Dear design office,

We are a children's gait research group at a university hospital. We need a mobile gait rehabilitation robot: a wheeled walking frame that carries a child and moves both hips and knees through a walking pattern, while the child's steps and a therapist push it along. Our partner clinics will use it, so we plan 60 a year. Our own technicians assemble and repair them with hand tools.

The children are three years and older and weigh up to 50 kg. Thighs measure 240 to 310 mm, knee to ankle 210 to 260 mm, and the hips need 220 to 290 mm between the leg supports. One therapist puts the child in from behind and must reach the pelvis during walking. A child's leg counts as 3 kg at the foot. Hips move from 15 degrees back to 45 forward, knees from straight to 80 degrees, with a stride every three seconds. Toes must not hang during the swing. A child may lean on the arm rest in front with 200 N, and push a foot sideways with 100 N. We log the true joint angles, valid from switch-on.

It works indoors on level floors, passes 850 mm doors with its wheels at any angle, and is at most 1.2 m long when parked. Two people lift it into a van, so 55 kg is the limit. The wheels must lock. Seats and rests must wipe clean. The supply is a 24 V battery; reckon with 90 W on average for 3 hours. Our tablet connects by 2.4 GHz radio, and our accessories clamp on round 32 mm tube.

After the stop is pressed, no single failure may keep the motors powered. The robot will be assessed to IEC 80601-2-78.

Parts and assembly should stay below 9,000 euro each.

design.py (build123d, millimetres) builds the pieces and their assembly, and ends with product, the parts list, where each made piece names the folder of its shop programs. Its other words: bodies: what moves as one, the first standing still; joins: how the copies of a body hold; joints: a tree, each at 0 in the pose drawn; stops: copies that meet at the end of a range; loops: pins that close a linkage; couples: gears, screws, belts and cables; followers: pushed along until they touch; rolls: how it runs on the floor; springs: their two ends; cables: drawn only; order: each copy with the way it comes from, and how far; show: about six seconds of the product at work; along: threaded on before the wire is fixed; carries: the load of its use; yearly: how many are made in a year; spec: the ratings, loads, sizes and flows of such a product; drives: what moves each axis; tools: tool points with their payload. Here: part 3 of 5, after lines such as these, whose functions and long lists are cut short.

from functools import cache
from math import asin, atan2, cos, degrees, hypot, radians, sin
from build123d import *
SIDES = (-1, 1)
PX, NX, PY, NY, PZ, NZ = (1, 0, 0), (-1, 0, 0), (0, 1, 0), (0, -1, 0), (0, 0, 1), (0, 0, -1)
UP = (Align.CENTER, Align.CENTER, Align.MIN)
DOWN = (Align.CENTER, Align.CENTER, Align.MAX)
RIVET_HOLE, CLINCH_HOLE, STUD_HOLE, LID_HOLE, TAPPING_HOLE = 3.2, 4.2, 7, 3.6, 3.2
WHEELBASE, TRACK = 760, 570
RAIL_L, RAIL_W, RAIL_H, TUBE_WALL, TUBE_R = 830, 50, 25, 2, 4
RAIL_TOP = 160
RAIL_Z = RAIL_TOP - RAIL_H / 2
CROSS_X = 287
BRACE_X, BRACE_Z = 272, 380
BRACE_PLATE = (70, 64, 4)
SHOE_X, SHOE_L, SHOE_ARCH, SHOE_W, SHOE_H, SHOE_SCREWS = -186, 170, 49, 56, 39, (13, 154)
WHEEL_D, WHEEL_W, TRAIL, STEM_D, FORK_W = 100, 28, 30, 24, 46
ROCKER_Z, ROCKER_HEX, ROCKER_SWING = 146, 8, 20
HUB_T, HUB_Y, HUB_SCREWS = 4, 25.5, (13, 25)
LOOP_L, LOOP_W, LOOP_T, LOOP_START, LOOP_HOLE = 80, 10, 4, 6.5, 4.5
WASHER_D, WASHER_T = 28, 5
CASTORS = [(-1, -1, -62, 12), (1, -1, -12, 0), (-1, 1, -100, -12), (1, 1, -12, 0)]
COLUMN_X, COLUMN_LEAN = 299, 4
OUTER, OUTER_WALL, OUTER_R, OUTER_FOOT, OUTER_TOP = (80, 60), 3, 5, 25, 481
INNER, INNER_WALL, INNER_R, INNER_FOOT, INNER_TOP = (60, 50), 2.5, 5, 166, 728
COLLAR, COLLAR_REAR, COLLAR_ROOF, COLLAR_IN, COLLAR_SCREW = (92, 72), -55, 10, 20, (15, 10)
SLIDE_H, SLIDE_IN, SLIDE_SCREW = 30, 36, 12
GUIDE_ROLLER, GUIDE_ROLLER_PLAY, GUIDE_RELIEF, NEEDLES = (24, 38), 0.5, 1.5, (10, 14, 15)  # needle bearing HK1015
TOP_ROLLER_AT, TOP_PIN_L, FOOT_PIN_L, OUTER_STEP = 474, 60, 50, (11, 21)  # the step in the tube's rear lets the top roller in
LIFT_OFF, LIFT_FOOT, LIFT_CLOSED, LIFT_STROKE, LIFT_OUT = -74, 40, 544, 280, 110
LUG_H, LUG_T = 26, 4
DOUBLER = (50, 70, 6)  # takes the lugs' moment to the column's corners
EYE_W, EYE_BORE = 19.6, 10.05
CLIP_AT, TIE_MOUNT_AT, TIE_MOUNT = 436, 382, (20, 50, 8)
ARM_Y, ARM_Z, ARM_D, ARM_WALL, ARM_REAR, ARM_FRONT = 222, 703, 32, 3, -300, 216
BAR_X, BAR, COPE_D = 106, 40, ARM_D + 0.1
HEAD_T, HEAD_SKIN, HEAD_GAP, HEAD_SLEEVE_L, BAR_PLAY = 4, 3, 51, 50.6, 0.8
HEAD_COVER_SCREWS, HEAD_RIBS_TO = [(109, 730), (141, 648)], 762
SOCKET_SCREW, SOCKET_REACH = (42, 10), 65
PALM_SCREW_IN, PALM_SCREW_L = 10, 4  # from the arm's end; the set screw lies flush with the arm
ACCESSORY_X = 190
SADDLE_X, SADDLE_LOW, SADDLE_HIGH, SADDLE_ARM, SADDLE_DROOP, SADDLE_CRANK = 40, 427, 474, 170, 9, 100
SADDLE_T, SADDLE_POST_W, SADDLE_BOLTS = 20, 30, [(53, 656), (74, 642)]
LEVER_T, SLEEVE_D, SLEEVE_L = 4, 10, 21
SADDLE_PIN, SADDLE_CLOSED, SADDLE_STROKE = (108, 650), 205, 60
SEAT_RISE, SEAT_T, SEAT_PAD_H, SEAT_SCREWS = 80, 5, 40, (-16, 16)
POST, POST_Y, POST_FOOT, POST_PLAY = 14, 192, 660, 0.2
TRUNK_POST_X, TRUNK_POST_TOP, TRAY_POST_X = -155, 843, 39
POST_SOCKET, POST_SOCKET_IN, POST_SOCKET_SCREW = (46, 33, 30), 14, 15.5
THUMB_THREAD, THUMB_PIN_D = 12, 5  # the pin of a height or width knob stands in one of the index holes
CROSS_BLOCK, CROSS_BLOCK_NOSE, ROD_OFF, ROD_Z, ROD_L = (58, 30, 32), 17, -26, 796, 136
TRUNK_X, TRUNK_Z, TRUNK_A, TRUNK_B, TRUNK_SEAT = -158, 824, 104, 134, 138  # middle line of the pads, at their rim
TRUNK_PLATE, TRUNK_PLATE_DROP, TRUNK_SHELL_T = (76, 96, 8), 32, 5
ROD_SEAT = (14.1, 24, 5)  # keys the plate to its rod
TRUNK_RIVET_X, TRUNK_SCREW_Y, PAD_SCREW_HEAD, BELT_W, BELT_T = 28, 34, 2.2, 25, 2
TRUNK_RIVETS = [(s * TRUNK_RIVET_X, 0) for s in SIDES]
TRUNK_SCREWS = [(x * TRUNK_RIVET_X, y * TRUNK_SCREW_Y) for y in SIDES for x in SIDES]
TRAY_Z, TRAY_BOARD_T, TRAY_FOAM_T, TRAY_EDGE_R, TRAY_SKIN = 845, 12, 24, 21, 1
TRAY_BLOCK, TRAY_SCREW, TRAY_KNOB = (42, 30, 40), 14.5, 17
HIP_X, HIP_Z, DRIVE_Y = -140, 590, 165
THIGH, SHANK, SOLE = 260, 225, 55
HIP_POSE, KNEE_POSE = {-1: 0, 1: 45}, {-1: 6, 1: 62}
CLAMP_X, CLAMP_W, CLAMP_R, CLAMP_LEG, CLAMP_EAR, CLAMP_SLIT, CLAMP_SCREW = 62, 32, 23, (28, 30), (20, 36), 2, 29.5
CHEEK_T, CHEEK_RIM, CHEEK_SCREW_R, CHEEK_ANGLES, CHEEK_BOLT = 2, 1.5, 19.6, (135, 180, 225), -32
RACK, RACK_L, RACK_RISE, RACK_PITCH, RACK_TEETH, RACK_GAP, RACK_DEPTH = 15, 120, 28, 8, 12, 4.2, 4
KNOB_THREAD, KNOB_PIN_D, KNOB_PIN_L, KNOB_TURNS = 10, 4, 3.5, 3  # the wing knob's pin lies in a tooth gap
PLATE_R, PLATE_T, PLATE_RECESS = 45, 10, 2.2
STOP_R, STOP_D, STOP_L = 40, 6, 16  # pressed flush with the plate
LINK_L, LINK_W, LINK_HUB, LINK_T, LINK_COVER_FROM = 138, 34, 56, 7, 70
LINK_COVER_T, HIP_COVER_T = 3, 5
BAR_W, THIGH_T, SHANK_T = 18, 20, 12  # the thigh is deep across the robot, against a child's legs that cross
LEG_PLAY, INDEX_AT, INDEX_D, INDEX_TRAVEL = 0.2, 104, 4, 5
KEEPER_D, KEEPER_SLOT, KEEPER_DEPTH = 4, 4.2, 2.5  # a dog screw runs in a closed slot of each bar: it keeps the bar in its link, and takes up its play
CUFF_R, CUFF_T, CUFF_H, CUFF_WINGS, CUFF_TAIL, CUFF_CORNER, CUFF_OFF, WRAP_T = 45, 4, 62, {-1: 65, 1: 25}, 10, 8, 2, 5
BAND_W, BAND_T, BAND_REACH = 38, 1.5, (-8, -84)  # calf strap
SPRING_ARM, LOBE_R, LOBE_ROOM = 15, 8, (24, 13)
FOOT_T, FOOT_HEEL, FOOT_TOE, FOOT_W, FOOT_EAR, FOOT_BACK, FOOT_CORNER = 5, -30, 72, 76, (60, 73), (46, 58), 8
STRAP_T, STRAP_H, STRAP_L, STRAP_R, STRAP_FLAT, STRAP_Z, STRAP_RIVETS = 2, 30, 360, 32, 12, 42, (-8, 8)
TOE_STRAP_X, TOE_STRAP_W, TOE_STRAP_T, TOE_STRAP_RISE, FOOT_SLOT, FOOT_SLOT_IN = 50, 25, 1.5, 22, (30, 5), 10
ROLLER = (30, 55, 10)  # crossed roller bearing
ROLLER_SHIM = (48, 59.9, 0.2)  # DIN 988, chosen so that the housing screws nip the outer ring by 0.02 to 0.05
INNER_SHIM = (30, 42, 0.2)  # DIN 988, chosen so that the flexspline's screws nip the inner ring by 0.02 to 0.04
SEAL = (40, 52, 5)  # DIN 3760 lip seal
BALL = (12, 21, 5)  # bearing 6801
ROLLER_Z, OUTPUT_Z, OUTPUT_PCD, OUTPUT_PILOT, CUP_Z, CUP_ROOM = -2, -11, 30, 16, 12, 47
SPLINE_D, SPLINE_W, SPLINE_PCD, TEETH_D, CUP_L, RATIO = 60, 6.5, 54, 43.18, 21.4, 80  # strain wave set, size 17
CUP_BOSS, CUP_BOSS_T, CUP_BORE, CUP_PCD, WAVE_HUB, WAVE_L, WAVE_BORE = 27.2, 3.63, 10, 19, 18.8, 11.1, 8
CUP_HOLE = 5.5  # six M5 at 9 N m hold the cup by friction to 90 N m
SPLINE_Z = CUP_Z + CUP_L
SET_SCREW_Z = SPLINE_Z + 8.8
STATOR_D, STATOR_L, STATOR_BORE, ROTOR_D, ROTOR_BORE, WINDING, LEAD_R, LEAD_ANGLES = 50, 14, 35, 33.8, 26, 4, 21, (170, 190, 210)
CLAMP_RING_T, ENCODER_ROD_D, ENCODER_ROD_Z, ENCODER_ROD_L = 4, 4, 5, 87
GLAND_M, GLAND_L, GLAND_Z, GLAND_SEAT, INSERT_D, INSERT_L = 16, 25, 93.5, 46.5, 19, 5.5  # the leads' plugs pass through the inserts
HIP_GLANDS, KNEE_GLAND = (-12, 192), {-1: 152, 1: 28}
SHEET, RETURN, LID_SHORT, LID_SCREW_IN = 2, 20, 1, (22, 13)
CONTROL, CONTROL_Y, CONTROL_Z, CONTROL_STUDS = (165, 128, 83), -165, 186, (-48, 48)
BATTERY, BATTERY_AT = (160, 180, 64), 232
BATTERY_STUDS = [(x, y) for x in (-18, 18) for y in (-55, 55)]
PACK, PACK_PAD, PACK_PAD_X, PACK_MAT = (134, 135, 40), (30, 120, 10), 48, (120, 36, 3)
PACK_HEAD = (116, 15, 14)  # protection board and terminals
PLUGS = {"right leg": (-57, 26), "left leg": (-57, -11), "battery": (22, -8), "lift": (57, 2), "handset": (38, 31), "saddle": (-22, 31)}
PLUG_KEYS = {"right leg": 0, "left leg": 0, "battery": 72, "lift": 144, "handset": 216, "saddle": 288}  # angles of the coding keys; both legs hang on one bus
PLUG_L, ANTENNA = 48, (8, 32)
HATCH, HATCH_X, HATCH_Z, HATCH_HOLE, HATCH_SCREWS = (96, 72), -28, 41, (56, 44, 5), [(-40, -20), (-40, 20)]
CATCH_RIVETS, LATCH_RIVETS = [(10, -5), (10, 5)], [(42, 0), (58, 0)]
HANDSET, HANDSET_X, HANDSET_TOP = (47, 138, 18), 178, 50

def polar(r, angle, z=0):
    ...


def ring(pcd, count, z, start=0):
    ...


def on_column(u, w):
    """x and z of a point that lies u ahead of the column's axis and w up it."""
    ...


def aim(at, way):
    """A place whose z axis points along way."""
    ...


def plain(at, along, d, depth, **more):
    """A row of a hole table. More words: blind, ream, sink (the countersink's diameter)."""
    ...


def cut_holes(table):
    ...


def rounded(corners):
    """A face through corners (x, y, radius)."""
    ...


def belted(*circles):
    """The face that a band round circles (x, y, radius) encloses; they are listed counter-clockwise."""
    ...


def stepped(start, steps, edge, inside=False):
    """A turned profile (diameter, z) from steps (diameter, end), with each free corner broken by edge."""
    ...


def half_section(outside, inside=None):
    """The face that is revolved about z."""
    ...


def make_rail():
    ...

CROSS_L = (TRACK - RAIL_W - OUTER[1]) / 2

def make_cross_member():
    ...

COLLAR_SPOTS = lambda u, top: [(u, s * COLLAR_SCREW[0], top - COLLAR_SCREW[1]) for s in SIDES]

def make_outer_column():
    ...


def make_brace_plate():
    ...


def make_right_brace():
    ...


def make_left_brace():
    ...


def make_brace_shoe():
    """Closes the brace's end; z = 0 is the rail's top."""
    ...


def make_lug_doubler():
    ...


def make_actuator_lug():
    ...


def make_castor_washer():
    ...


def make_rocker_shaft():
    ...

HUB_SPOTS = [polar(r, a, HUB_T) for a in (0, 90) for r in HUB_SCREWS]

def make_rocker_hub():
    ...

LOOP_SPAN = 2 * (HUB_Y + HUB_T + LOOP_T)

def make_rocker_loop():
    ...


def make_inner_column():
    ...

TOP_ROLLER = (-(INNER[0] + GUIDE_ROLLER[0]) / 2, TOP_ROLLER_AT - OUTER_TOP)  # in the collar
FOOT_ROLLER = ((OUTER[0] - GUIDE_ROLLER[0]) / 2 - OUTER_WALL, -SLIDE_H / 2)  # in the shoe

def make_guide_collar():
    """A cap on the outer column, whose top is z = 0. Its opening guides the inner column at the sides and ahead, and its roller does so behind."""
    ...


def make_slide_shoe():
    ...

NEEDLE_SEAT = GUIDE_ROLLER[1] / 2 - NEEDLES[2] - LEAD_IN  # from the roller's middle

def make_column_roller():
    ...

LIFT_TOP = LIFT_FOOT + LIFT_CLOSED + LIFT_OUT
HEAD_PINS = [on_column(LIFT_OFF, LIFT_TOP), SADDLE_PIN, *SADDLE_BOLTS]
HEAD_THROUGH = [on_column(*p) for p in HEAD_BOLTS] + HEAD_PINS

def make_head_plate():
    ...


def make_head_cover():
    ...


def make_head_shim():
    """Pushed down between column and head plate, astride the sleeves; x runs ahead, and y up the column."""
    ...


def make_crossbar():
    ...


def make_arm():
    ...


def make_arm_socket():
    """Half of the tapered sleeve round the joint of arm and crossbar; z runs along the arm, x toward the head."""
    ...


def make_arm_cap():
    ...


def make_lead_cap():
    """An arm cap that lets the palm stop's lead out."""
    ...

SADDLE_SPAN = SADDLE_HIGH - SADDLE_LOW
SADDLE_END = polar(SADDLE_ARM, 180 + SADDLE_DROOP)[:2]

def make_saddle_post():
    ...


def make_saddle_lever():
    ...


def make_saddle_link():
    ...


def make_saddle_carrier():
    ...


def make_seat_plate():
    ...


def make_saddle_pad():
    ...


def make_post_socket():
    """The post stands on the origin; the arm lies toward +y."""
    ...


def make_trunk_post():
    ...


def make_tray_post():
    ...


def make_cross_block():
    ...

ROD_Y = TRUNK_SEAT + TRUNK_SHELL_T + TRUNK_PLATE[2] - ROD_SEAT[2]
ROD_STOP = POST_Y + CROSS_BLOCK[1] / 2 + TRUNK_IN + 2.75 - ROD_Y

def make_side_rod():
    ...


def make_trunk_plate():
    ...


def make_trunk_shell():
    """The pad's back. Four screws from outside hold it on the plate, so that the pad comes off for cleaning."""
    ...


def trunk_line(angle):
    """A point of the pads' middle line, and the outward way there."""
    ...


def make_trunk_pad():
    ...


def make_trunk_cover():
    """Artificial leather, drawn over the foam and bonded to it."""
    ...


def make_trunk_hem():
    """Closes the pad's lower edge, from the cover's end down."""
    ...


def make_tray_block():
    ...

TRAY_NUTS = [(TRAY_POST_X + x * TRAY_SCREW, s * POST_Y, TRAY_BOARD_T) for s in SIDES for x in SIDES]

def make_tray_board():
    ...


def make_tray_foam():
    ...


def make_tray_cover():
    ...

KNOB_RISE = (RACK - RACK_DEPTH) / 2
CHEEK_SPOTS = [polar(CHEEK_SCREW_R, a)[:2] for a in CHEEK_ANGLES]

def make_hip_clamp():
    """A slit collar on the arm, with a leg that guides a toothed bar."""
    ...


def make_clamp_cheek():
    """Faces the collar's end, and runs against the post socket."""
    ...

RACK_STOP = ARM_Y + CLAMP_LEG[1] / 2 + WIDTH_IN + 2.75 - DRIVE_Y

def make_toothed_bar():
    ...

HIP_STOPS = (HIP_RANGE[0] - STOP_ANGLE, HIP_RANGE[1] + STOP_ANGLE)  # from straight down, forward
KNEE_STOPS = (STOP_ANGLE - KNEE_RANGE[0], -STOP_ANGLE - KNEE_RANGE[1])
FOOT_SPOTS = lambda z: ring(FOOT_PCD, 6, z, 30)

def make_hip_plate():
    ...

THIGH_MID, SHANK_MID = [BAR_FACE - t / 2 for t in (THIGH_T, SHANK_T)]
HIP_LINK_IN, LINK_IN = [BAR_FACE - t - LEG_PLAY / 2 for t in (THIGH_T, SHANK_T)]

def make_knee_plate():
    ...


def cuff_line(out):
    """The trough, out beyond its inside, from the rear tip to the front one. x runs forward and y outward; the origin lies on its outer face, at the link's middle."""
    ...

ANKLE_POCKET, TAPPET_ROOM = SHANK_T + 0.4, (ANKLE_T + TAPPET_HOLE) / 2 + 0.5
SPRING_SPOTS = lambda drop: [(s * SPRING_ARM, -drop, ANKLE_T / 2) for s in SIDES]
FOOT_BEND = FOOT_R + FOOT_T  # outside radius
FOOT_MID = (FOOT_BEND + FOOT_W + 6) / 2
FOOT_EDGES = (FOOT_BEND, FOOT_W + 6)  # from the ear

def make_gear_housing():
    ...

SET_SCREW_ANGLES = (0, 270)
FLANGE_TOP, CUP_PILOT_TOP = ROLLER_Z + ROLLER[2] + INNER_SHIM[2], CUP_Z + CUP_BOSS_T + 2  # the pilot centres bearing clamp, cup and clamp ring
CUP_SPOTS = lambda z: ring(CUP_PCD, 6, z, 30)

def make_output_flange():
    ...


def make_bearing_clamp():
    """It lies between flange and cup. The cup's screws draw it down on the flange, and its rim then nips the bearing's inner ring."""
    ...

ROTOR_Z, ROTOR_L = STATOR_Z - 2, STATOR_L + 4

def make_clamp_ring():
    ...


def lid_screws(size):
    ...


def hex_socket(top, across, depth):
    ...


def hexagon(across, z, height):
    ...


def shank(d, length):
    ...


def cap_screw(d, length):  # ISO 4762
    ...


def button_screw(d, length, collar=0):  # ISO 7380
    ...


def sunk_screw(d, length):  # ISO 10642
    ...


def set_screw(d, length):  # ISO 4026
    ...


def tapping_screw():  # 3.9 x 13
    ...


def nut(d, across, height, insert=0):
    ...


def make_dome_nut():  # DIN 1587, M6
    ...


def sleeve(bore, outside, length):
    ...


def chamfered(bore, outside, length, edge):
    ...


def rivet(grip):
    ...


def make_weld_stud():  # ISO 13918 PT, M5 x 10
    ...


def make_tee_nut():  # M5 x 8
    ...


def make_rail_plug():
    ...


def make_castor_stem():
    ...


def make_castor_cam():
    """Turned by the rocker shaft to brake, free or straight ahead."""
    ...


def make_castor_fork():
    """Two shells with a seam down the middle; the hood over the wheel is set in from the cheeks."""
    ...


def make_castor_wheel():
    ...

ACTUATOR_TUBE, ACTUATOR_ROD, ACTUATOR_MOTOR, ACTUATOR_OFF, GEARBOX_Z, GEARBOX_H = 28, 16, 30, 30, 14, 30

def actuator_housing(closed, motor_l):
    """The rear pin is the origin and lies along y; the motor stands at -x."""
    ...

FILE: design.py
@cache
def actuator_rod(closed):
    """The front pin is the origin."""
    with BuildPart() as rod:
        Cylinder(ACTUATOR_ROD / 2, closed - GEARBOX_Z - GEARBOX_H - 2, align=DOWN)
        with Locations(aim((0, 0, 0), PY)):
            Cylinder(10, EYE_W)
            Hole(EYE_BORE / 2)
    return rod.part


@cache
def roller_ring(outer):
    p, h, c = 21.05, 2.7, ROLLER[2] / 2
    race = [(2 * p + 0.5, 0), (2 * p + 0.5, c - h), (2 * (p + h) + 0.5, c), (2 * p + 0.5, c + h), (2 * p + 0.5, 2 * c)]
    rollers = [(2 * p - 0.5, 0), (2 * p - 0.5, c - h), (2 * p, c - h), (2 * (p + h) + 0.35, c), (2 * p, c + h), (2 * p - 0.5, c + h), (2 * p - 0.5, 2 * c)]
    with BuildPart() as body:
        revolve(half_section(stepped(0, [(ROLLER[1], 2 * c)], 0.5), race) if outer else half_section(rollers, stepped(0, [(ROLLER[0], 2 * c)], 0.5, inside=True)), Axis.Z)
    return body.part


@cache
def ball_ring(outer):
    race = lambda d: [(d, 0), (d, 1.5), (d + 2, BALL[2] / 2), (d, BALL[2] - 1.5), (d, BALL[2])]
    with BuildPart() as body:
        revolve(half_section(stepped(0, [(BALL[1], BALL[2])], 0.3), race(15)) if outer else half_section(race(14.9), stepped(0, [(BALL[0], BALL[2])], 0.2, inside=True)), Axis.Z)
    return body.part


@cache
def make_lip_seal():
    bore, outside, width = SEAL
    with BuildPart() as seal:
        revolve(half_section([(outside - 0.8, 0), (outside, 0.4), (outside, width - 0.4), (outside - 0.8, width)],
                             [(bore + 2, 0), (bore, 3.5), (bore + 2, 4.5), (bore + 4, 1.5), (outside - 3, 1.5), (outside - 3, width)]), Axis.Z)
    return seal.part


@cache
def make_circular_spline():
    with BuildPart() as spline:
        revolve(half_section(stepped(0, [(SPLINE_D, SPLINE_W)], 0.6), [(TEETH_D + 0.1, 0), (TEETH_D + 0.1, SPLINE_W)]), Axis.Z)
        cut_holes([plain(ring(SPLINE_PCD, 12, 0), PZ, 3.5, SPLINE_W)])
    return spline.part


@cache
def make_flexspline():
    d, t, low = 0.993 * TEETH_D, 0.012 * TEETH_D, -CUP_L
    with BuildPart() as cup:
        revolve(half_section([(CUP_BOSS, low), (CUP_BOSS, low + t / 2), (d - 8 * t, low + t / 2), (d - t, low + 4 * t), (d - t, -t), (d, 0), (d, SPLINE_W)],
                             [(CUP_BORE, low), (CUP_BORE, low + CUP_BOSS_T), (CUP_BOSS, low + CUP_BOSS_T), (CUP_BOSS, low + 1.5 * t), (d - 9 * t, low + 1.5 * t),
                              (d - 3 * t, low + 4.5 * t), (d - 3 * t, SPLINE_W)]), Axis.Z)
        cut_holes([plain(ring(CUP_PCD, 6, low), PZ, CUP_HOLE, CUP_BOSS_T)])
    return cup.part


@cache
def make_wave_generator():
    top = SPLINE_W - 0.3
    with BuildPart() as plug:
        revolve(half_section([(41.2, 0), (41.2, top), (37.8, top), (37.8, top - 2), (33, top - 2), (33, top), (WAVE_HUB, top), (WAVE_HUB, WAVE_L)], [(WAVE_BORE, 0), (WAVE_BORE, WAVE_L)]), Axis.Z)
        cut_holes([plain([polar(WAVE_HUB / 2, a, SET_SCREW_Z - SPLINE_Z)], polar(-1, a), 3, WAVE_HUB / 2 - 2) for a in SET_SCREW_ANGLES])
    return plug.part


@cache
def make_stator_stack():
    with BuildPart() as stack:
        with BuildSketch():
            Circle(STATOR_D / 2)
            Circle(STATOR_BORE / 2, mode=Mode.SUBTRACT)
            with PolarLocations(STATOR_BORE / 2, 18):
                Rectangle(2.4, 1.2, mode=Mode.SUBTRACT)
        extrude(amount=STATOR_L)
    return stack.part


@cache
def make_stator_windings():
    """End windings, with the Hall sensor board and the three phase leads."""
    top = STATOR_L + WINDING
    with BuildPart() as windings:
        for z in (-WINDING, STATOR_L):
            revolve(half_section(stepped(z, [(46.8, z + WINDING)], 1), [(37.6, z), (37.6, z + WINDING)]), Axis.Z)
        with Locations(*[polar(LEAD_R, a, top) for a in LEAD_ANGLES]):
            Cylinder(0.9, 12, align=UP)
        with BuildSketch(Plane.XZ):
            with Locations((20.6, top + 0.6)):
                Rectangle(3.6, 1.2)
        revolve(axis=Axis.Z, revolution_arc=90)
    return windings.part


@cache
def make_rotor():
    with BuildPart() as rotor:
        with BuildSketch():
            Circle(ROTOR_D / 2)
            Circle(ROTOR_BORE / 2, mode=Mode.SUBTRACT)
            with PolarLocations(ROTOR_D / 2, 20):
                Rectangle(4, 0.5, mode=Mode.SUBTRACT)
        extrude(amount=ROTOR_L)
    return rotor.part


INDEX_THREAD, INDEX_HEX = (LINK_W - BAR_W) / 2 - 0.4, 5


@cache
def make_plunger_body():
    with BuildPart() as body:
        Cylinder(4, INDEX_THREAD, align=DOWN)
        hexagon(10, 0, INDEX_HEX)
        Hole(INDEX_D / 2 + 0.03)
    return body.part


@cache
def make_plunger_pin():
    tip = -INDEX_THREAD - INDEX_TRAVEL
    with BuildPart() as pin:
        revolve(half_section([(INDEX_D - 0.8, tip), (INDEX_D, tip + 0.4), (INDEX_D, INDEX_HEX), (9, INDEX_HEX), (9, 16), (20, 19), (20, 22), (16, 24), (8, 25)]), Axis.Z)
    return pin.part


@cache
def make_keeper_screw():
    tip = (BAR_W - LINK_W) / 2 - KEEPER_DEPTH + LEG_PLAY / 2
    with BuildPart() as screw:
        revolve(half_section([(KEEPER_D - 0.6, tip), (KEEPER_D, tip + 0.3), (KEEPER_D, -INDEX_THREAD), *shank(8, INDEX_THREAD), (8, 0)]), Axis.Z)
        hex_socket(0, 4, 3)
    return screw.part


def dog_point(d, length):
    """An M8 shank that ends in a pin."""
    tip = -length - KNOB_PIN_L
    return [(d - 1, tip), (d, tip + 0.5), (d, -length), *shank(8, length), (8, 0)]


@cache
def make_wing_knob():
    with BuildPart() as knob:
        revolve(half_section([*dog_point(KNOB_PIN_D, KNOB_THREAD), (14, 0), (14, 18), (11, 26)]), Axis.Z)
        extrude(Plane.XZ * belted((0, 17, 5), (14, 24, 5.5), (-14, 24, 5.5)), 3, both=True)
    return knob.part


@cache
def make_thumb_knob():
    with BuildPart() as knob:
        revolve(half_section([*dog_point(THUMB_PIN_D, THUMB_THREAD), (11, 0), (11, 3), (18, 4), (18, 8), (15, 9.5)]), Axis.Z)
        with Locations((0, 0, 7)):
            with PolarLocations(9.6, 10):
                Cylinder(1.4, 8, mode=Mode.SUBTRACT)
    return knob.part


@cache
def make_paddle_knob():
    with BuildPart() as knob:
        revolve(half_section([*shank(6, 10), (6, 0)]), Axis.Z)
        with BuildSketch():
            RectangleRounded(19, 28, 3)
        extrude(amount=5)
    return knob.part


@cache
def make_calf_strap():
    def loop(out):
        edges = cuff_line(CUFF_T + out)
        round_calf = Edge.make_spline([edges[-1] @ 1, Vector(BAND_REACH) - Vector(0, out), edges[0] @ 0], [edges[-1] % 1, edges[0] % 0])
        return Face(Wire([*edges, round_calf]))

    with BuildPart() as strap:
        extrude(loop(BAND_T) - loop(0), BAND_W / 2, both=True)
    return strap.part


@cache
def make_ankle_strap():
    """Riveted on by its flat middle."""
    lap = STRAP_T + 0.1
    radii = {1: STRAP_R, -1: STRAP_R + lap / 2}  # of its middle line
    more = degrees((STRAP_L - 3 * STRAP_FLAT) / sum(radii.values())) - 180
    with BuildPart() as strap:
        Box(STRAP_FLAT, STRAP_H, STRAP_T, align=UP)
        for s, r in radii.items():
            with Locations((0, 0, 2 * r)):
                Box(STRAP_FLAT, STRAP_H, STRAP_T, align=UP)
            for end, z, centre, arc in ((s, 0, r, 180), (-s, 2 * r, radii[-s], more)):
                with BuildSketch(Plane.YZ.offset(end * STRAP_FLAT / 2)):
                    with Locations((0, z + STRAP_T / 2)):
                        Rectangle(STRAP_H, STRAP_T)
                revolve(axis=Axis((end * STRAP_FLAT / 2, 0, centre + STRAP_T / 2), (0, -s, 0)), revolution_arc=arc)
        cut_holes([plain([(0, y, 0) for y in STRAP_RIVETS], PZ, RIVET_HOLE, STRAP_T)])
    return strap.part


@cache
def make_toe_strap():
    """Each end goes down through a slot, round the plate's edge and back on itself."""
    half, bar, t = FOOT_EDGES[1] - FOOT_MID, FOOT_SLOT_IN - FOOT_SLOT[1] / 2, TOE_STRAP_T
    with BuildPart() as strap:
        with BuildSketch():
            with Locations((0, FOOT_T + t / 2)):
                Ellipse(half + t / 2, TOE_STRAP_RISE + t)
                Ellipse(half - t / 2, TOE_STRAP_RISE, mode=Mode.SUBTRACT)
                Rectangle(4 * half, 4 * half, align=(Align.CENTER, Align.MAX), mode=Mode.SUBTRACT)
            with Locations(*[(s * (half - bar / 2), FOOT_T / 2) for s in SIDES]):
                RectangleRounded(bar + 2 * t, FOOT_T + 2 * t, t)
                Rectangle(bar, FOOT_T, mode=Mode.SUBTRACT)
        extrude(amount=TOE_STRAP_W / 2, both=True)
    return strap.part


@cache
def make_accessory_clamp():
    """The origin is the axis of the arm that it grips; its socket and knob point along z."""
    with BuildPart() as clamp:
        with Locations(aim((0, 0, 0), PX)):
            Cylinder(ARM_D / 2 + 1, 14)
        Box(20, 20, 28, align=UP)
        fillet(clamp.edges().group_by(Axis.Z)[-1], 2)
        with Locations((0, 0, 28)):
            Cylinder(9, 12, align=UP)
        with Locations(aim((0, 0, 0), PX)):
            Cylinder(ARM_D / 2, 30, mode=Mode.SUBTRACT)
    return clamp.part


TIE_R, HANK_R, TIE_W = 14, 6.5, 3.6


@cache
def cable_tie(r):
    with BuildPart() as tie:
        Cylinder(r + 1, TIE_W)
        with Locations((r + 2, 0, 0)):
            Box(4, 6, 6)
        Cylinder(r, 6, mode=Mode.SUBTRACT)
    return tie.part


@cache
def make_tie_mount():
    """A self-adhesive base with a bridge for a cable tie; y runs along the cables."""
    width, length, height = TIE_MOUNT
    with BuildPart() as mount:
        with BuildSketch():
            RectangleRounded(width, length, 2)
        extrude(amount=2.5)
        extrude(Plane.YZ * rounded([(-length / 2 + 3, 0, 0), (length / 2 - 3, 0, 0), (length / 2 - 5, height, 2), (5 - length / 2, height, 2)]), 4, both=True)
        with Locations(*[(0, y, height / 2 + 0.8) for y in (-12, 0, 12)]):
            Box(width, TIE_W + 1, 2.6, mode=Mode.SUBTRACT)
    return mount.part


BELT_Z = ROD_Z - TRUNK_PLATE_DROP - TRUNK_Z
BELT_X, BELT_Y = TRUNK_POST_X + ROD_OFF - TRUNK_X, TRUNK_SEAT + TRUNK_SHELL_T + TRUNK_PLATE[2]

@cache
def trunk_belt(side):
    """Webbing round one pad and over its plate. One end carries a buckle; the other runs into the other belt's, so that the girth follows the width."""
    face, lift = TRUNK_A + 26, 5

    def band(out):
        edges, corners, tips = [], [], []
        for end, reach in ((1, 60), (-1, 48)):
            buckled = end != side
            line = [m + n * (19.5 - a * a / 1000 + buckled * lift * max(0, 1 - (a / 48) ** 2) + out) for a in range(reach, -1, -12) for m, n in [trunk_line(90 - end * (90 - side * a))]]
            corners += [Vector(BELT_X + end * (TRUNK_PLATE[0] / 2 + out), side * (BELT_Y + out))]
            tips += [line[-1] - Vector(0, side * (18 if buckled else 4))]
            edges += [Edge.make_line(corners[-1], line[0]), Edge.make_spline(line), Edge.make_line(line[-1], tips[-1])]
        return Face(Wire([*edges, Edge.make_line(*corners), Edge.make_line(*tips)]))

    with BuildPart() as buckle:
        extrude(Plane.YZ.offset(face - 0.5) * Pos(-8, 0) * rounded([(-28, -16, 6), (28, -16, 6), (28, 16, 6), (-28, 16, 6)]), 9)
        with Locations((face + 6, -26, 0)):  # the loose tail, and its way through the buckle
            Box(BELT_T, BELT_W, 100, align=DOWN)
    with BuildPart() as belt:
        extrude(band(BELT_T) - band(0), BELT_W / 2, both=True)
        add(Rot(0, 0, 90 + 90 * side) * buckle.part)
        cut_holes([plain([(BELT_X + e * TRUNK_RIVET_X, side * BELT_Y, 0) for e in SIDES], (0, side, 0), RIVET_HOLE, BELT_T)])
    return belt.part


HANDSET_FACE = ARM_D / 2 + 3 + HANDSET[2]
HANDSET_END = HANDSET_TOP - HANDSET[1] - 14
UP_KEYS, DOWN_KEYS = [[(s * 10, y, HANDSET_FACE) for y in (24, 8, -8)] for s in SIDES]
STOP_KEY = (0, -61, HANDSET_FACE)


@cache
def make_handset_key():
    with BuildPart() as key:
        revolve(half_section([(14, -3), (14, -2), (12, -2), (12, 0.8), (11.2, 1.2)]), Axis.Z)
    return key.part


@cache
def make_stop_button():
    """It latches when pressed, and is pulled out to reset; the body holds two contacts that are forced open."""
    with BuildPart() as button:
        revolve(half_section([(16, -15), (16, -2), (12, -2), (12, 0), (14, 0), (14, 1), (9, 1), (9, 3.5), (13, 3.5), (13, 5.2), (11, 6)]), Axis.Z)
    return button.part


@cache
def make_palm_stop_button():
    with BuildPart() as button:
        revolve(half_section([(16, 20), (16, 40), (40, 40), (40, 48), (34, 52), (20, 54)]), Axis.Z)
    return button.part


@cache
def make_palm_stop():
    """z = 0 is the arm's end. Only the hollow spigot enters the arm, so that the hip clamps keep its whole length."""
    spigot, groove = ARM_D - 2 * ARM_WALL - 0.2, ARM_D - 2 * PALM_SCREW_L
    low, high = -PALM_SCREW_IN - 1.7, 1.7 - PALM_SCREW_IN  # the set screw's groove
    with BuildPart() as housing:
        revolve(half_section([(spigot - 1, -20), (spigot, -19.5), (spigot, low), (groove, low), (groove, high), (spigot, high), (spigot, 0), (42, 0), (46, 2), (46, 34), (42, 36)],
                             [(12, -20), (12, 0.5), (0, 0.5), (0, 36)]), Axis.Z)
        add(make_palm_stop_button(), mode=Mode.SUBTRACT)
    return housing.part


@cache
def make_handset():
    """The origin is the axis of the arm that its clip grips."""
    with BuildPart() as handset:
        with BuildSketch(Plane.XY.offset(HANDSET_FACE)):
            with Locations((0, HANDSET_TOP - HANDSET[1] / 2)):
                RectangleRounded(*HANDSET[:2], 13)
        extrude(amount=-HANDSET[2])
        fillet(handset.faces().filter_by(Axis.Z).edges(), 4)
        with BuildSketch(Plane.XY.offset(HANDSET_FACE)):  # the seam round the key panel
            with Locations((0, HANDSET_TOP - HANDSET[1] / 2)):
                for rim, mode in ((4.5, Mode.ADD), (5.2, Mode.SUBTRACT)):
                    RectangleRounded(HANDSET[0] - 2 * rim, HANDSET[1] - 2 * rim, 13 - rim, mode=mode)
        extrude(amount=-0.5, mode=Mode.SUBTRACT)
        with Locations(aim((0, HANDSET_END, HANDSET_FACE - HANDSET[2] / 2), PY)):
            Cone(3.5, 6, 16, align=UP)
        with BuildSketch(Plane.YZ):
            Circle(ARM_D / 2 + 3.5)
            Circle(ARM_D / 2, mode=Mode.SUBTRACT)
            Polygon((0, 0), polar(40, 175)[:2], (-40, -40), polar(40, 275)[:2], align=None, mode=Mode.SUBTRACT)
        extrude(amount=14, both=True)
        with Locations(*UP_KEYS, *DOWN_KEYS):
            add(make_handset_key(), mode=Mode.SUBTRACT)
        with Locations(STOP_KEY):
            add(make_stop_button(), mode=Mode.SUBTRACT)
    return handset.part


@cache
def panel_socket(key):
    with BuildPart() as socket:
        revolve(half_section([(12, -16), (12, -12), (16, -12), (16, 0), (20, 0), (20, 3.5), (19, 4)]), Axis.Z)
        with Locations((0, 0, 4)):
            Hole(6, 8.5)
        with Locations(polar(3.5, key, -4.5)):
            Cylinder(1, 5, align=UP)
    return socket.part


@cache
def cable_plug(key):
    with BuildPart() as plug:
        revolve(half_section([(11, -8), (12, -7.5), (12, 0), (19, 0), (19, 8), (17, 9), (17, 28), (19, 29), (19, 36), (17, 37), (17, PLUG_L - 4), (12, PLUG_L)]), Axis.Z)
        with Locations((0, 0, PLUG_L)):
            Hole(4.25, 10)
        with Locations(polar(3.5, key, -8)):
            Cylinder(1.1, 5, align=UP, mode=Mode.SUBTRACT)
    return plug.part


@cache
def make_antenna():
    with BuildPart() as antenna:
        revolve(half_section([(6, -9), (6, 0), (10, 0), (10, 12), (8, 14), (8, 24)]), Axis.Z)
        with Locations(aim((0, -4, 21), (0, 0.99, 0.12))):
            Cone(4.5, 2.5, 92, align=UP)
    return antenna.part


@cache
def make_latch():
    """Shut; x runs across the box, and z = 0 is the box's top."""
    start, end = LATCH_RIVETS[0][0] - 8, LATCH_RIVETS[1][0] + 8
    with BuildPart() as latch:
        with Locations(((start + end) / 2, 0, 0)):
            Box(end - start, 20, 1, align=UP)
        for s in SIDES:
            extrude(Plane.XZ.offset(s * 9.5) * rounded([(start, 0.5, 0), (end, 0.5, 0), (end, 7, 2), (start, 11, 4)]), 0.5, both=True)
        with Locations((end, 0, 6.5)):
            Box(14, 20, 1.2)  # the lever's tail
        with BuildSketch(Plane.XY.offset(5)):  # the bail
            with Locations(((start + 20) / 2, 0)):
                RectangleRounded(start - 8, 24, 4)
                RectangleRounded(start - 12, 19.6, 2, mode=Mode.SUBTRACT)
        extrude(amount=2)
        cut_holes([plain([(x, y, 0) for x, y in LATCH_RIVETS], PZ, 3.2, 1)])
    return latch.part


@cache
def make_catch():
    with BuildPart() as catch:
        with Locations((9, 0, SHEET)):
            Box(18, 20, 1, align=UP)
        extrude(Plane.XZ * rounded([(16, 2.5, 0), (18, 2.5, 0), (18, 9, 1.5), (13, 9, 0), (13, 7.2, 0), (16, 7.2, 0)]), 6, both=True)
        cut_holes([plain([(x - 4, y, SHEET) for x, y in CATCH_RIVETS], PZ, 3.2, 1)])
    return catch.part


@cache
def make_battery():
    with BuildPart() as pack:
        Box(*PACK, align=UP)
        fillet(pack.edges().filter_by(Axis.Y), 8)
        with Locations((0, (PACK[1] + PACK_HEAD[1]) / 2, 0)):
            Box(*PACK_HEAD, align=UP)
    return pack.part


@cache
def make_main_switch():
    with BuildPart() as switch:
        Box(19, 12.7, 11, align=DOWN)
        Box(21, 15, 2, align=UP)
        extrude(Plane.XZ * rounded([(-8.3, 2, 0), (8.3, 2, 0), (8.3, 5.1, 0), (-8.3, 2.1, 0)]), 5, both=True)
        extrude(Plane.XZ * rounded([(-10.1, -SHEET, 0), (-9.5, -7, 0), (9.5, -7, 0), (10.1, -SHEET, 0)]), 3, both=True)  # snap wings
        with Locations((-3.5, 0, -11), (3.5, 0, -11)):
            Box(0.8, 4.8, 6.1, align=DOWN)
    return switch.part


@cache
def make_charge_socket():
    with BuildPart() as socket:
        revolve(half_section([(6.5, -13), (6.5, -8), (8, -8), (8, 0), (10, 0), (10, 2)]), Axis.Z)
        with Locations((0, 0, 2)):
            Hole(2.8, 9)
    return socket.part


CLIP_RING, CLIP_OUT = 9, 21


@cache
def make_cable_clip():
    """A nylon P-clip; y runs along the cables."""
    with BuildPart() as clip:
        with BuildSketch(Plane.XZ):
            with Locations((CLIP_OUT - 2, CLIP_RING + 1.5)):
                Circle(CLIP_RING + 1.5)
            with Locations((5.5, 1)):
                Rectangle(25, 2)
            with Locations((CLIP_OUT - 2, CLIP_RING + 1.5)):
                Circle(CLIP_RING, mode=Mode.SUBTRACT)
        extrude(amount=6.5, both=True)
        Hole(3.4, 4)
    return clip.part


# ---------------------------------------------------------------- places

FLIP = Rot(180, 0, 0)
COLUMN = Pos(COLUMN_X, 0, 0) * Rot(0, -COLUMN_LEAN, 0)
COLLAR_AT, SLIDE_AT = COLUMN * Pos(0, 0, OUTER_TOP), COLUMN * Pos(0, 0, INNER_FOOT)
COLUMN_ROLLERS = [at * Pos(u, 0, w) * Rot(90, 0, 0) for at, (u, w) in ((COLLAR_AT, TOP_ROLLER), (SLIDE_AT, FOOT_ROLLER))]
STEMS = [Pos(e * WHEELBASE / 2, s * TRACK / 2, 0) for e, s, swivel, rock in CASTORS]
FORKS = [stem * Rot(0, 0, c[2]) for stem, c in zip(STEMS, CASTORS)]
WHEELS = [fork * Pos(TRAIL, 0, WHEEL_D / 2) for fork in FORKS]
ROCKERS = [stem * Pos(0, 0, ROCKER_Z) * Rot(0, 0, 90 - 90 * c[0]) * Rot(0, c[3], 0) * Rot(90, 0, 0) for stem, c in zip(STEMS, CASTORS)]


def upright(x, y, z):
    """A flat piece that stands in a plane along the robot: its x is forward, its y up, and its z = 0 lies at y."""
    return Pos(x, y, z) * Rot(90, 0, 0)


def outward(side):
    """z points to that side, y up."""
    return Rot(0, 0, 90 + 90 * side) * Rot(90, 0, 0)


def across(at, half):
    """A bolt's head on the right and its nut on the left of something 2 x half wide."""
    return aim((at[0], -half, at[1]), NY), aim((at[0], half, at[1]), PY)


SADDLE_EYE = (SADDLE_X + SADDLE_CRANK, SADDLE_LOW)
SADDLE_REACH = hypot(SADDLE_EYE[0] - SADDLE_PIN[0], SADDLE_EYE[1] - SADDLE_PIN[1])
SADDLE_ACTUATOR = Pos(SADDLE_PIN[0], 0, SADDLE_PIN[1]) * Rot(0, degrees(atan2(SADDLE_EYE[0] - SADDLE_PIN[0], SADDLE_EYE[1] - SADDLE_PIN[1])), 0)
CARRIER = (SADDLE_X + SADDLE_END[0], SADDLE_LOW + SADDLE_END[1])
PIVOTS = [(SADDLE_X, SADDLE_LOW), CARRIER, SADDLE_EYE, (SADDLE_X, SADDLE_HIGH), (CARRIER[0], CARRIER[1] + SADDLE_SPAN)]
SEAT = Pos(CARRIER[0], 0, CARRIER[1] + SEAT_RISE)
LIFT_PIN = on_column(LIFT_OFF, LIFT_FOOT)
HEAD_HALF, LEVER_HALF, LUG_HALF = HEAD_GAP / 2 + HEAD_T, SLEEVE_L / 2 + LEVER_T, SLEEVE_L / 2 + LUG_T
SPACER_L = (INNER[1] - SADDLE_T) / 2
ARM_SOCKETS = [Plane((BAR_X, s * ARM_Y, ARM_Z), x_dir=(0, -s, 0), z_dir=(e, 0, 0)).location for s in SIDES for e in SIDES]
POST_SOCKETS = [Pos(x, s * POST_Y, ARM_Z) * Rot(0, 0, 90 - 90 * s) for x in (TRUNK_POST_X, TRAY_POST_X) for s in SIDES]
RODS = [Pos(TRUNK_POST_X + ROD_OFF, s * ROD_Y, ROD_Z) * outward(s) for s in SIDES]
HEIGHT_KNOBS = [aim((TRUNK_POST_X + POST / 2 + THUMB_THREAD, s * POST_Y, ROD_Z), PX) for s in SIDES]
WIDTH_KNOBS = [Pos(TRUNK_POST_X + ROD_OFF, s * POST_Y, ROD_Z + POST / 2 + THUMB_THREAD) for s in SIDES]
TRUNK_PLATES = [rod * Pos(0, -TRUNK_PLATE_DROP, ROD_SEAT[2] - TRUNK_PLATE[2]) for rod in RODS]
TRUNK = Pos(TRUNK_X, 0, TRUNK_Z)
HANDSET_AT = upright(HANDSET_X, -ARM_Y, ARM_Z)
RIGHT_ARM = Pos(0, -ARM_Y, ARM_Z)
PALM_STOP_AT = aim((ARM_REAR, -ARM_Y, ARM_Z), NX)

HIP = Pos(HIP_X, 0, HIP_Z)
THIGHS = {s: HIP * Rot(0, -HIP_POSE[s], 0) for s in SIDES}
KNEES = {s: THIGHS[s] * Pos(0, 0, -THIGH) for s in SIDES}
SHANKS = {s: KNEES[s] * Rot(0, KNEE_POSE[s], 0) for s in SIDES}
ANKLES = {s: SHANKS[s] * Pos(0, 0, -SHANK) for s in SIDES}
FACE = {s: Pos(0, s * DRIVE_Y, 0) * outward(s) for s in SIDES}
DRIVE_SIDES = (-1, 1, -1, 1)  # right hip, left hip, right knee, left knee
DRIVES = [HIP * FACE[s] for s in SIDES] + [KNEES[s] * FACE[s] for s in SIDES]
OUTPUTS = [THIGHS[s] * FACE[s] for s in SIDES] + [SHANKS[s] * FACE[s] for s in SIDES]
BAR_MIDS = (THIGH_MID, THIGH_MID, SHANK_MID, SHANK_MID)
THIGH_Y, SHANK_Y = DRIVE_Y + THIGH_MID, DRIVE_Y + SHANK_MID
CLAMPS = [Pos(HIP_X + e * CLAMP_X, s * ARM_Y, ARM_Z) * Rot(0, 0, 90 + 90 * s) for s in SIDES for e in SIDES]
KNOBS = [aim((HIP_X + e * (CLAMP_X + RACK / 2 + KNOB_THREAD), s * ARM_Y, HIP_Z + RACK_RISE + KNOB_RISE), (e, 0, 0)) for s in SIDES for e in SIDES]
RACKS = [Pos(HIP_X + e * CLAMP_X, 0, HIP_Z + RACK_RISE) * FACE[s] for s in SIDES for e in SIDES]
PLUNGERS, KEEPERS = [[out * aim((e * s * LINK_W / 2, -INDEX_AT, z), (e * s, 0, 0)) for out, s, z in zip(OUTPUTS, DRIVE_SIDES, BAR_MIDS)] for e in SIDES]
GLAND_ANGLES = (HIP_GLANDS, HIP_GLANDS, [KNEE_GLAND[-1]], [KNEE_GLAND[1]])
GLANDS = [d * aim(polar(GLAND_SEAT, a, GLAND_Z), polar(1, a)) for d, angles in zip(DRIVES, GLAND_ANGLES) for a in angles]
CUFFS = [SHANKS[s] * Pos(0, s * (DRIVE_Y + LINK_IN - LINK_COVER_T - CUFF_OFF), -INDEX_AT) * Rot(90 - 90 * s, 0, 0) for s in SIDES]
ANKLE_BLOCKS = [ANKLES[s] * FACE[s] * Pos(0, 0, SHANK_MID - ANKLE_POCKET / 2) for s in SIDES]
TAPPETS = [block * aim(p, NY) for block in ANKLE_BLOCKS for p in SPRING_SPOTS(LOBE_R)]
FEET = {s: ANKLES[s] * Pos(0, s * (SHANK_Y - ANKLE_POCKET / 2), -SOLE - FOOT_T) for s in SIDES}
STRAPS = [FEET[s] * Plane((FOOT_HEEL - FOOT_BEND, -s * FOOT_MID, STRAP_Z), x_dir=NY, z_dir=NX).location for s in SIDES]

FORWARD = Plane((0, 0, 0), x_dir=PY, z_dir=PX).location
CONTROL_BOX = Pos(CROSS_X + RAIL_W / 2, CONTROL_Y, CONTROL_Z) * FORWARD
CONTROL_FRONT = CONTROL_BOX * Pos(0, 0, CONTROL[2])
CONTROL_TOP = CONTROL_BOX * Pos(0, CONTROL[1] / 2, HATCH_Z) * Rot(-90, 0, 0)
BATTERY_BOX = COLUMN * Pos(OUTER[0] / 2, 0, BATTERY_AT) * FORWARD
BATTERY_FRONT = BATTERY_BOX * Pos(0, 0, BATTERY[2])
PACK_AT = BATTERY_BOX * Pos(0, SHEET + PACK_MAT[2] + (PACK[1] - BATTERY[1]) / 2, SHEET)
CLIP = COLUMN * Pos(OUTER[0] / 2, -CLIP_OUT + 2, CLIP_AT) * FORWARD
STUDS = [CONTROL_BOX * Pos(x, RAIL_Z - CONTROL_Z) for x in CONTROL_STUDS] + [BATTERY_BOX * Pos(*p) for p in BATTERY_STUDS] + [CLIP]
LID_SCREWS = [front * Pos(*p) for front, size in ((CONTROL_FRONT, CONTROL), (BATTERY_FRONT, BATTERY)) for p in lid_screws(size)]
HATCH_SPOTS = [CONTROL_TOP * Pos(HATCH_X + x, y, SHEET) for x, y in HATCH_SCREWS]
PLUG_SPOTS = {name: CONTROL_FRONT * Pos(*p) for name, p in PLUGS.items()}
LEG_PLUGS = ("right leg", "left leg")
MOUNT_AT = COLUMN * Pos(OUTER[0] / 2, 0, TIE_MOUNT_AT) * FORWARD
TIES = [aim((363, -21, 360), (-0.75, 0.42, 0.5)), COLUMN * Pos(OUTER[0] / 2 + TIE_MOUNT[2] / 2 + 1 + TIE_R, 0, TIE_MOUNT_AT)]
HANK = Pos(298, -182, 278)


def gasket_places(front, size):
    return [front * Pos(s * (size[0] / 2 - SHEET), 0, -(size[2] - LID_SHORT + 2 * SHEET) / 2) * Rot(0, -90 * s, 0) for s in SIDES]


def socket_for(name):
    return PLUG_SPOTS[name] * panel_socket(PLUG_KEYS[name])


def plug_for(name):
    return PLUG_SPOTS[name] * Pos(0, 0, 4) * cable_plug(PLUG_KEYS[name])


if __name__ == "__main__":
    assembly = Compound(children=[
        *[Pos(0, s * TRACK / 2, RAIL_Z) * make_rail() for s in SIDES],  # Rail
        *[Pos(CROSS_X, s * (OUTER[1] + CROSS_L) / 2, RAIL_Z) * make_cross_member() for s in SIDES],  # Cross member
        COLUMN * make_outer_column(),  # Outer column-1
        *[Pos(BRACE_X, s * OUTER[1] / 2, BRACE_Z) * Rot(0, -COLUMN_LEAN, 0) * outward(s) * make_brace_plate() for s in SIDES],  # Brace plate
        Pos(BRACE_X, -OUTER[1] / 2 - BRACE_PLATE[2], BRACE_Z) * make_right_brace(),  # Right brace-1
        Pos(BRACE_X, OUTER[1] / 2 + BRACE_PLATE[2], BRACE_Z) * make_left_brace(),  # Left brace-1
        COLUMN * Pos(-OUTER[0] / 2 - DOUBLER[2], 0, OUTER_FOOT + DOUBLER[1] / 2) * FORWARD * make_lug_doubler(),  # Lug doubler-1
        *[COLUMN * upright(LIFT_OFF, y, LIFT_FOOT) * make_actuator_lug() for y in (LUG_T - LUG_HALF, LUG_HALF)],  # Actuator lug
        *[place * make_weld_stud() for place in STUDS],  # Weld stud
        *[Pos(SHOE_X, s * TRACK / 2, RAIL_TOP) * make_brace_shoe() for s in SIDES],  # Brace shoe
        *[aim((SHOE_X + x, s * TRACK / 2 + e * SHOE_W / 2, RAIL_Z), (0, e, 0)) * tapping_screw() for e in SIDES for s in SIDES for x in SHOE_SCREWS],  # Shoe screw
        *[Pos(e * RAIL_L / 2, s * TRACK / 2, RAIL_Z) * Rot(0, 0, 90 - 90 * e) * FORWARD * make_rail_plug() for e, s, *_ in CASTORS],  # Rail plug
        *[place * make_castor_stem() for place in STEMS],  # Castor stem
        *[stem * Pos(0, 0, ROCKER_Z) * Rot(0, c[0] * c[3], 0) * Rot(90, 0, 0) * make_castor_cam() for stem, c in zip(STEMS, CASTORS)],  # Castor cam
        *[place * make_castor_fork() for place in FORKS],  # Castor fork
        *[place * make_castor_wheel() for place in WHEELS],  # Castor wheel
        *[place * Pos(0, 0, RAIL_TOP) * make_castor_washer() for place in STEMS],  # Castor washer
        *[place * Pos(0, 0, RAIL_TOP + WASHER_T) * sunk_screw(6, 12) for place in STEMS],  # Castor screw
        *[place * make_rocker_shaft() for place in ROCKERS],  # Rocker shaft
        *[place * Pos(0, 0, z) * make_rocker_hub() for place in ROCKERS for z in (-HUB_Y - HUB_T, HUB_Y)],  # Rocker hub
        *[place * Plane(polar(LOOP_L, a), x_dir=PZ, z_dir=polar(-1, a)).location * make_rocker_loop() for place in ROCKERS for a in (0, 90)],  # Rocker loop
        *[place * aim((0, 0, s * (HUB_Y + HUB_T)), (0, 0, s)) * button_screw(5, 8, 11.8) for place in ROCKERS for s in SIDES],  # Rocker screw
        *[place * aim((x, y, s * LOOP_SPAN / 2), (0, 0, s)) * button_screw(4, 8) for place in ROCKERS for s in SIDES for x, y, z in HUB_SPOTS],  # Loop screw

        COLLAR_AT * make_guide_collar(),  # Guide collar-1
        *[COLLAR_AT * aim(p, PX) * button_screw(3, 10) for p in COLLAR_SPOTS(COLLAR[0] / 2, 0)],  # Collar screw
        COLUMN * make_inner_column(),  # Inner column-1
        SLIDE_AT * make_slide_shoe(),  # Slide shoe-1
        *[place * make_column_roller() for place in COLUMN_ROLLERS],  # Column roller
        *[place * aim((0, 0, s * NEEDLE_SEAT), (0, 0, s)) * chamfered(NEEDLES[0] + 0.03, *NEEDLES[1:], 0.4) for place in COLUMN_ROLLERS for s in SIDES],  # Needle bearing
        COLUMN_ROLLERS[0] * Pos(0, 0, -TOP_PIN_L / 2) * chamfered(0, NEEDLES[0], TOP_PIN_L, 0.8),  # Top roller pin-1
        COLUMN_ROLLERS[1] * Pos(0, 0, -FOOT_PIN_L / 2) * chamfered(0, NEEDLES[0], FOOT_PIN_L, 0.8),  # Foot roller pin-1
        *[COLUMN * aim((s * INNER[0] / 2, 0, INNER_FOOT + SLIDE_SCREW), (s, 0, 0)) * button_screw(4, 12) for s in SIDES],  # Slide screw
        COLUMN * Pos(LIFT_OFF, 0, LIFT_FOOT) * actuator_housing(LIFT_CLOSED, 80),  # Lift actuator housing-1
        COLUMN * Pos(LIFT_OFF, 0, LIFT_TOP) * actuator_rod(LIFT_CLOSED),  # Lift actuator rod-1
        *[upright(BAR_X, y, ARM_Z) * make_head_plate() for y in (HEAD_T - HEAD_HALF, HEAD_HALF)],  # Head plate
        *[COLUMN * upright(0, y, 0) * make_head_shim() for y in (-INNER[1] / 2, HEAD_GAP / 2)],  # Head shim
        upright(BAR_X, HEAD_SLEEVE_L / 2, ARM_Z) * make_head_cover(),  # Head cover-1
        *[aim((x, s * HEAD_HALF, z), (0, s, 0)) * tapping_screw() for s in SIDES for x, z in HEAD_COVER_SCREWS],  # Head cover screw
        *[upright(x, HEAD_SLEEVE_L / 2, z) * chamfered(6.2, SLEEVE_D - 0.06, HEAD_SLEEVE_L, 0.3) for x, z in HEAD_THROUGH],  # Head sleeve
        *[across(p, HEAD_HALF)[0] * button_screw(6, 70) for p in HEAD_THROUGH],  # Head bolt
        *[across(p, HEAD_HALF)[1] * nut(6, 10, 5.2, 1.8) for p in HEAD_THROUGH],  # Head nut
        *[place * sleeve(SLEEVE_D + 0.05, 16, SPACER_L) for p in HEAD_PINS for place in across(p, SADDLE_T / 2)],  # Spacer
        Pos(BAR_X, 0, ARM_Z) * make_crossbar(),  # Crossbar-1
        *[Pos(0, s * ARM_Y, ARM_Z) * Rot(90 + 90 * s, 0, 0) * make_arm() for s in SIDES],  # Arm
        *[place * make_arm_socket() for place in ARM_SOCKETS],  # Arm socket
        *[Pos(BAR_X + e * SOCKET_SCREW[1], s * (ARM_Y - SOCKET_SCREW[0]), ARM_Z + BAR / 2 + 5) * tapping_screw() for s in SIDES for e in SIDES],  # Socket screw
        *[aim((x, ARM_Y, ARM_Z), way) * make_arm_cap() for x, way in ((ARM_REAR, NX), (ARM_FRONT, PX))],  # Arm cap
        aim((ARM_FRONT, -ARM_Y, ARM_Z), PX) * make_lead_cap(),  # Lead cap-1
        aim((ACCESSORY_X, ARM_Y, ARM_Z), NY) * Rot(0, 0, 90) * make_accessory_clamp(),  # Accessory clamp-1

        upright(SADDLE_X, SADDLE_T / 2, SADDLE_LOW) * make_saddle_post(),  # Saddle post-1
        SADDLE_ACTUATOR * actuator_housing(SADDLE_CLOSED, 60),  # Saddle actuator housing-1
        SADDLE_ACTUATOR * Pos(0, 0, SADDLE_REACH) * actuator_rod(SADDLE_CLOSED),  # Saddle actuator rod-1
        *[upright(SADDLE_X, y, SADDLE_LOW) * make_saddle_lever() for y in (LEVER_T - LEVER_HALF, LEVER_HALF)],  # Saddle lever
        *[upright(SADDLE_X, y, SADDLE_HIGH) * Rot(0, 0, SADDLE_DROOP) * make_saddle_link() for y in (LEVER_T - LEVER_HALF, LEVER_HALF)],  # Saddle link
        *[upright(x, SLEEVE_L / 2, z) * chamfered(6.2, SLEEVE_D - 0.06, SLEEVE_L, 0.3) for x, z in [*PIVOTS, LIFT_PIN]],  # Pivot sleeve
        *[across(p, half)[0] * button_screw(6, 35) for p, half in [*[(p, LEVER_HALF) for p in PIVOTS], (LIFT_PIN, LUG_HALF)]],  # Pivot bolt
        *[across(p, half)[1] * make_dome_nut() for p, half in [*[(p, LEVER_HALF) for p in PIVOTS], (LIFT_PIN, LUG_HALF)]],  # Pivot nut
        upright(CARRIER[0], SADDLE_T / 2, CARRIER[1]) * make_saddle_carrier(),  # Saddle carrier-1
        SEAT * make_seat_plate(),  # Seat plate-1
        *[SEAT * Pos(x, 0, SEAT_T) * sunk_screw(5, 16) for x in SEAT_SCREWS],  # Seat screw
        SEAT * Pos(0, 0, SEAT_T) * make_saddle_pad(),  # Saddle pad-1

        *[place * make_post_socket() for place in POST_SOCKETS],  # Post socket
        *[place * aim((e * POST_SOCKET_SCREW, -POST_SOCKET_IN, 0), NY) * button_screw(5, 60) for place in POST_SOCKETS for e in SIDES],  # Post socket screw
        *[place * aim((0, -POST / 2 - 8, 0), NY) * cap_screw(6, 8) for place in POST_SOCKETS],  # Post clamp screw
        *[Pos(TRUNK_POST_X, s * POST_Y, POST_FOOT) * make_trunk_post() for s in SIDES],  # Trunk post
        *[Pos(TRUNK_POST_X, s * POST_Y, ROD_Z) * make_cross_block() for s in SIDES],  # Cross block
        *[place * make_thumb_knob() for place in HEIGHT_KNOBS],  # Height knob
        *[place * make_thumb_knob() for place in WIDTH_KNOBS],  # Width knob
        *[place * make_side_rod() for place in RODS],  # Side rod
        *[place * aim((0, -POST / 2, ROD_STOP), NY) * cap_screw(3, 6) for place in RODS],  # Rod stop screw
        *[place * make_trunk_plate() for place in TRUNK_PLATES],  # Trunk plate
        *[place * Pos(0, 0, -TRUNK_SHELL_T) * make_trunk_shell() for place in TRUNK_PLATES],  # Trunk shell
        *[place * Pos(x, y, TRUNK_PLATE[2]) * button_screw(4, 12) for place in TRUNK_PLATES for x, y in TRUNK_SCREWS],  # Pad screw
        *[place * Pos(x, y, TRUNK_PLATE[2] + BELT_T) * rivet(TRUNK_PLATE[2] + BELT_T) for place in TRUNK_PLATES for x, y in TRUNK_RIVETS],  # Belt rivet
        *[place * Pos(0, TRUNK_PLATE_DROP, 0) * FLIP * button_screw(6, 12) for place in TRUNK_PLATES],  # Rod screw
        *[TRUNK * Rot(0, 0, 90 - 90 * s) * make_trunk_pad() for s in SIDES],  # Trunk pad
        *[TRUNK * Rot(0, 0, 90 - 90 * s) * make_trunk_cover() for s in SIDES],  # Trunk cover
        *[TRUNK * Rot(0, 0, 90 - 90 * s) * make_trunk_hem() for s in SIDES],  # Trunk hem
        TRUNK * Pos(0, 0, BELT_Z) * trunk_belt(-1),  # Right trunk belt-1
        TRUNK * Pos(0, 0, BELT_Z) * trunk_belt(1),  # Left trunk belt-1
        *[Pos(TRAY_POST_X, s * POST_Y, POST_FOOT) * make_tray_post() for s in SIDES],  # Tray post
        *[Pos(TRAY_POST_X, s * POST_Y, TRAY_Z) * Rot(0, 0, 90 + 90 * s) * make_tray_block() for s in SIDES],  # Tray block
        *[Pos(TRAY_POST_X, s * (POST_Y + POST / 2 + 10), TRAY_Z - TRAY_KNOB) * outward(s) * make_paddle_knob() for s in SIDES],  # Tray knob
        *[Pos(x, y, TRAY_Z - TRAY_BLOCK[2]) * FLIP * cap_screw(5, 50) for x, y, z in TRAY_NUTS],  # Tray screw
        *[Pos(x, y, TRAY_Z + z) * make_tee_nut() for x, y, z in TRAY_NUTS],  # Tee nut
        Pos(0, 0, TRAY_Z) * make_tray_board(),  # Tray board-1
        Pos(0, 0, TRAY_Z + TRAY_BOARD_T) * make_tray_foam(),  # Tray foam-1
        Pos(0, 0, TRAY_Z + TRAY_BOARD_T) * make_tray_cover(),  # Tray cover-1
        HANDSET_AT * make_handset(),  # Handset-1
        *[HANDSET_AT * Pos(p) * make_handset_key() for p in UP_KEYS],  # Handset up key
        *[HANDSET_AT * Pos(p) * make_handset_key() for p in DOWN_KEYS],  # Handset down key
        HANDSET_AT * Pos(STOP_KEY) * make_stop_button(),  # Handset stop button-1
        PALM_STOP_AT * make_palm_stop(),  # Palm stop-1
        PALM_STOP_AT * make_palm_stop_button(),  # Palm stop button-1
        aim((ARM_REAR + PALM_SCREW_IN, ARM_D / 2 - ARM_Y, ARM_Z), PY) * set_screw(3, PALM_SCREW_L),  # Palm stop screw-1

        *[place * make_hip_clamp() for place in CLAMPS],  # Hip clamp
        *[place * Pos(x, 0, 0) * FORWARD * make_clamp_cheek() for place in CLAMPS for x in (-CLAMP_W / 2 - CHEEK_T, CLAMP_W / 2)],  # Clamp cheek
        *[place * aim((e * (CLAMP_W / 2 + CHEEK_T), y, z), (e, 0, 0)) * button_screw(3, 8) for place in CLAMPS for e in SIDES for y, z in CHEEK_SPOTS],  # Cheek screw
        *[place * aim((-CLAMP_W / 2 - CHEEK_T, 0, CHEEK_BOLT), NX) * button_screw(5, 45) for place in CLAMPS],  # Cheek bolt
        *[place * aim((CLAMP_W / 2 + CHEEK_T, 0, CHEEK_BOLT), PX) * nut(5, 8, 4.7, 1.5) for place in CLAMPS],  # Cheek nut
        *[place * aim((0, -CLAMP_EAR[0] / 2, CLAMP_SCREW), NY) * cap_screw(6, 20) for place in CLAMPS],  # Clamp screw
        *[place * Rot(0, 0, 35) * make_wing_knob() for place in KNOBS],  # Wing knob
        *[place * make_toothed_bar() for place in RACKS],  # Toothed bar
        *[place * Pos(0, 0, -PLATE_T) * FLIP * sunk_screw(8, 20) for place in RACKS],  # Toothed bar screw
        *[place * aim((0, -RACK / 2, RACK_STOP), NY) * cap_screw(3, 6) for place in RACKS],  # Width stop screw
        *[place * make_hip_plate() for place in DRIVES[:2]],  # Hip plate
        *[place * make_knee_plate() for place in DRIVES[2:]],  # Knee plate

        *[d * Pos(polar(STOP_R, -s * a - 90, -STOP_L)) * chamfered(0, STOP_D, STOP_L, 0.6) for d, s, stops in zip(DRIVES, DRIVE_SIDES, (HIP_STOPS, HIP_STOPS, KNEE_STOPS, KNEE_STOPS)) for a in stops],  # Stop pin
        *[place * Pos(0, 0, -PLATE_T) * make_lip_seal() for place in DRIVES],  # Lip seal
        *[place * Pos(0, 0, -PLATE_RECESS) * sleeve(*ROLLER_SHIM) for place in DRIVES],  # Bearing shim
        *[place * Pos(p) * FLIP * sunk_screw(4, 16) for place in DRIVES for p in FOOT_SPOTS(-PLATE_T)],  # Housing screw

        *[place * make_gear_housing() for place in DRIVES],  # Gear housing
        *[place * Pos(0, 0, ROLLER_Z) * roller_ring(True) for place in DRIVES],  # Output bearing outer ring
        *[place * Pos(0, 0, ROLLER_Z) * roller_ring(False) for place in OUTPUTS],  # Output bearing inner ring
        *[place * make_output_flange() for place in OUTPUTS],  # Output flange
        *[place * Pos(0, 0, FLANGE_TOP - INNER_SHIM[2]) * sleeve(INNER_SHIM[0] + 0.1, *INNER_SHIM[1:]) for place in OUTPUTS],  # Inner shim
        *[place * make_bearing_clamp() for place in OUTPUTS],  # Bearing clamp
        *[place * Pos(0, 0, SPLINE_Z) * Rot(0, 0, 30) * make_flexspline() for place in OUTPUTS],  # Flexspline
        *[place * Pos(0, 0, CUP_Z + CUP_BOSS_T) * make_clamp_ring() for place in OUTPUTS],  # Clamp ring
        *[place * Pos(p) * cap_screw(5, 20) for place in OUTPUTS for p in CUP_SPOTS(CUP_Z + CUP_BOSS_T + CLAMP_RING_T)],  # Flexspline screw
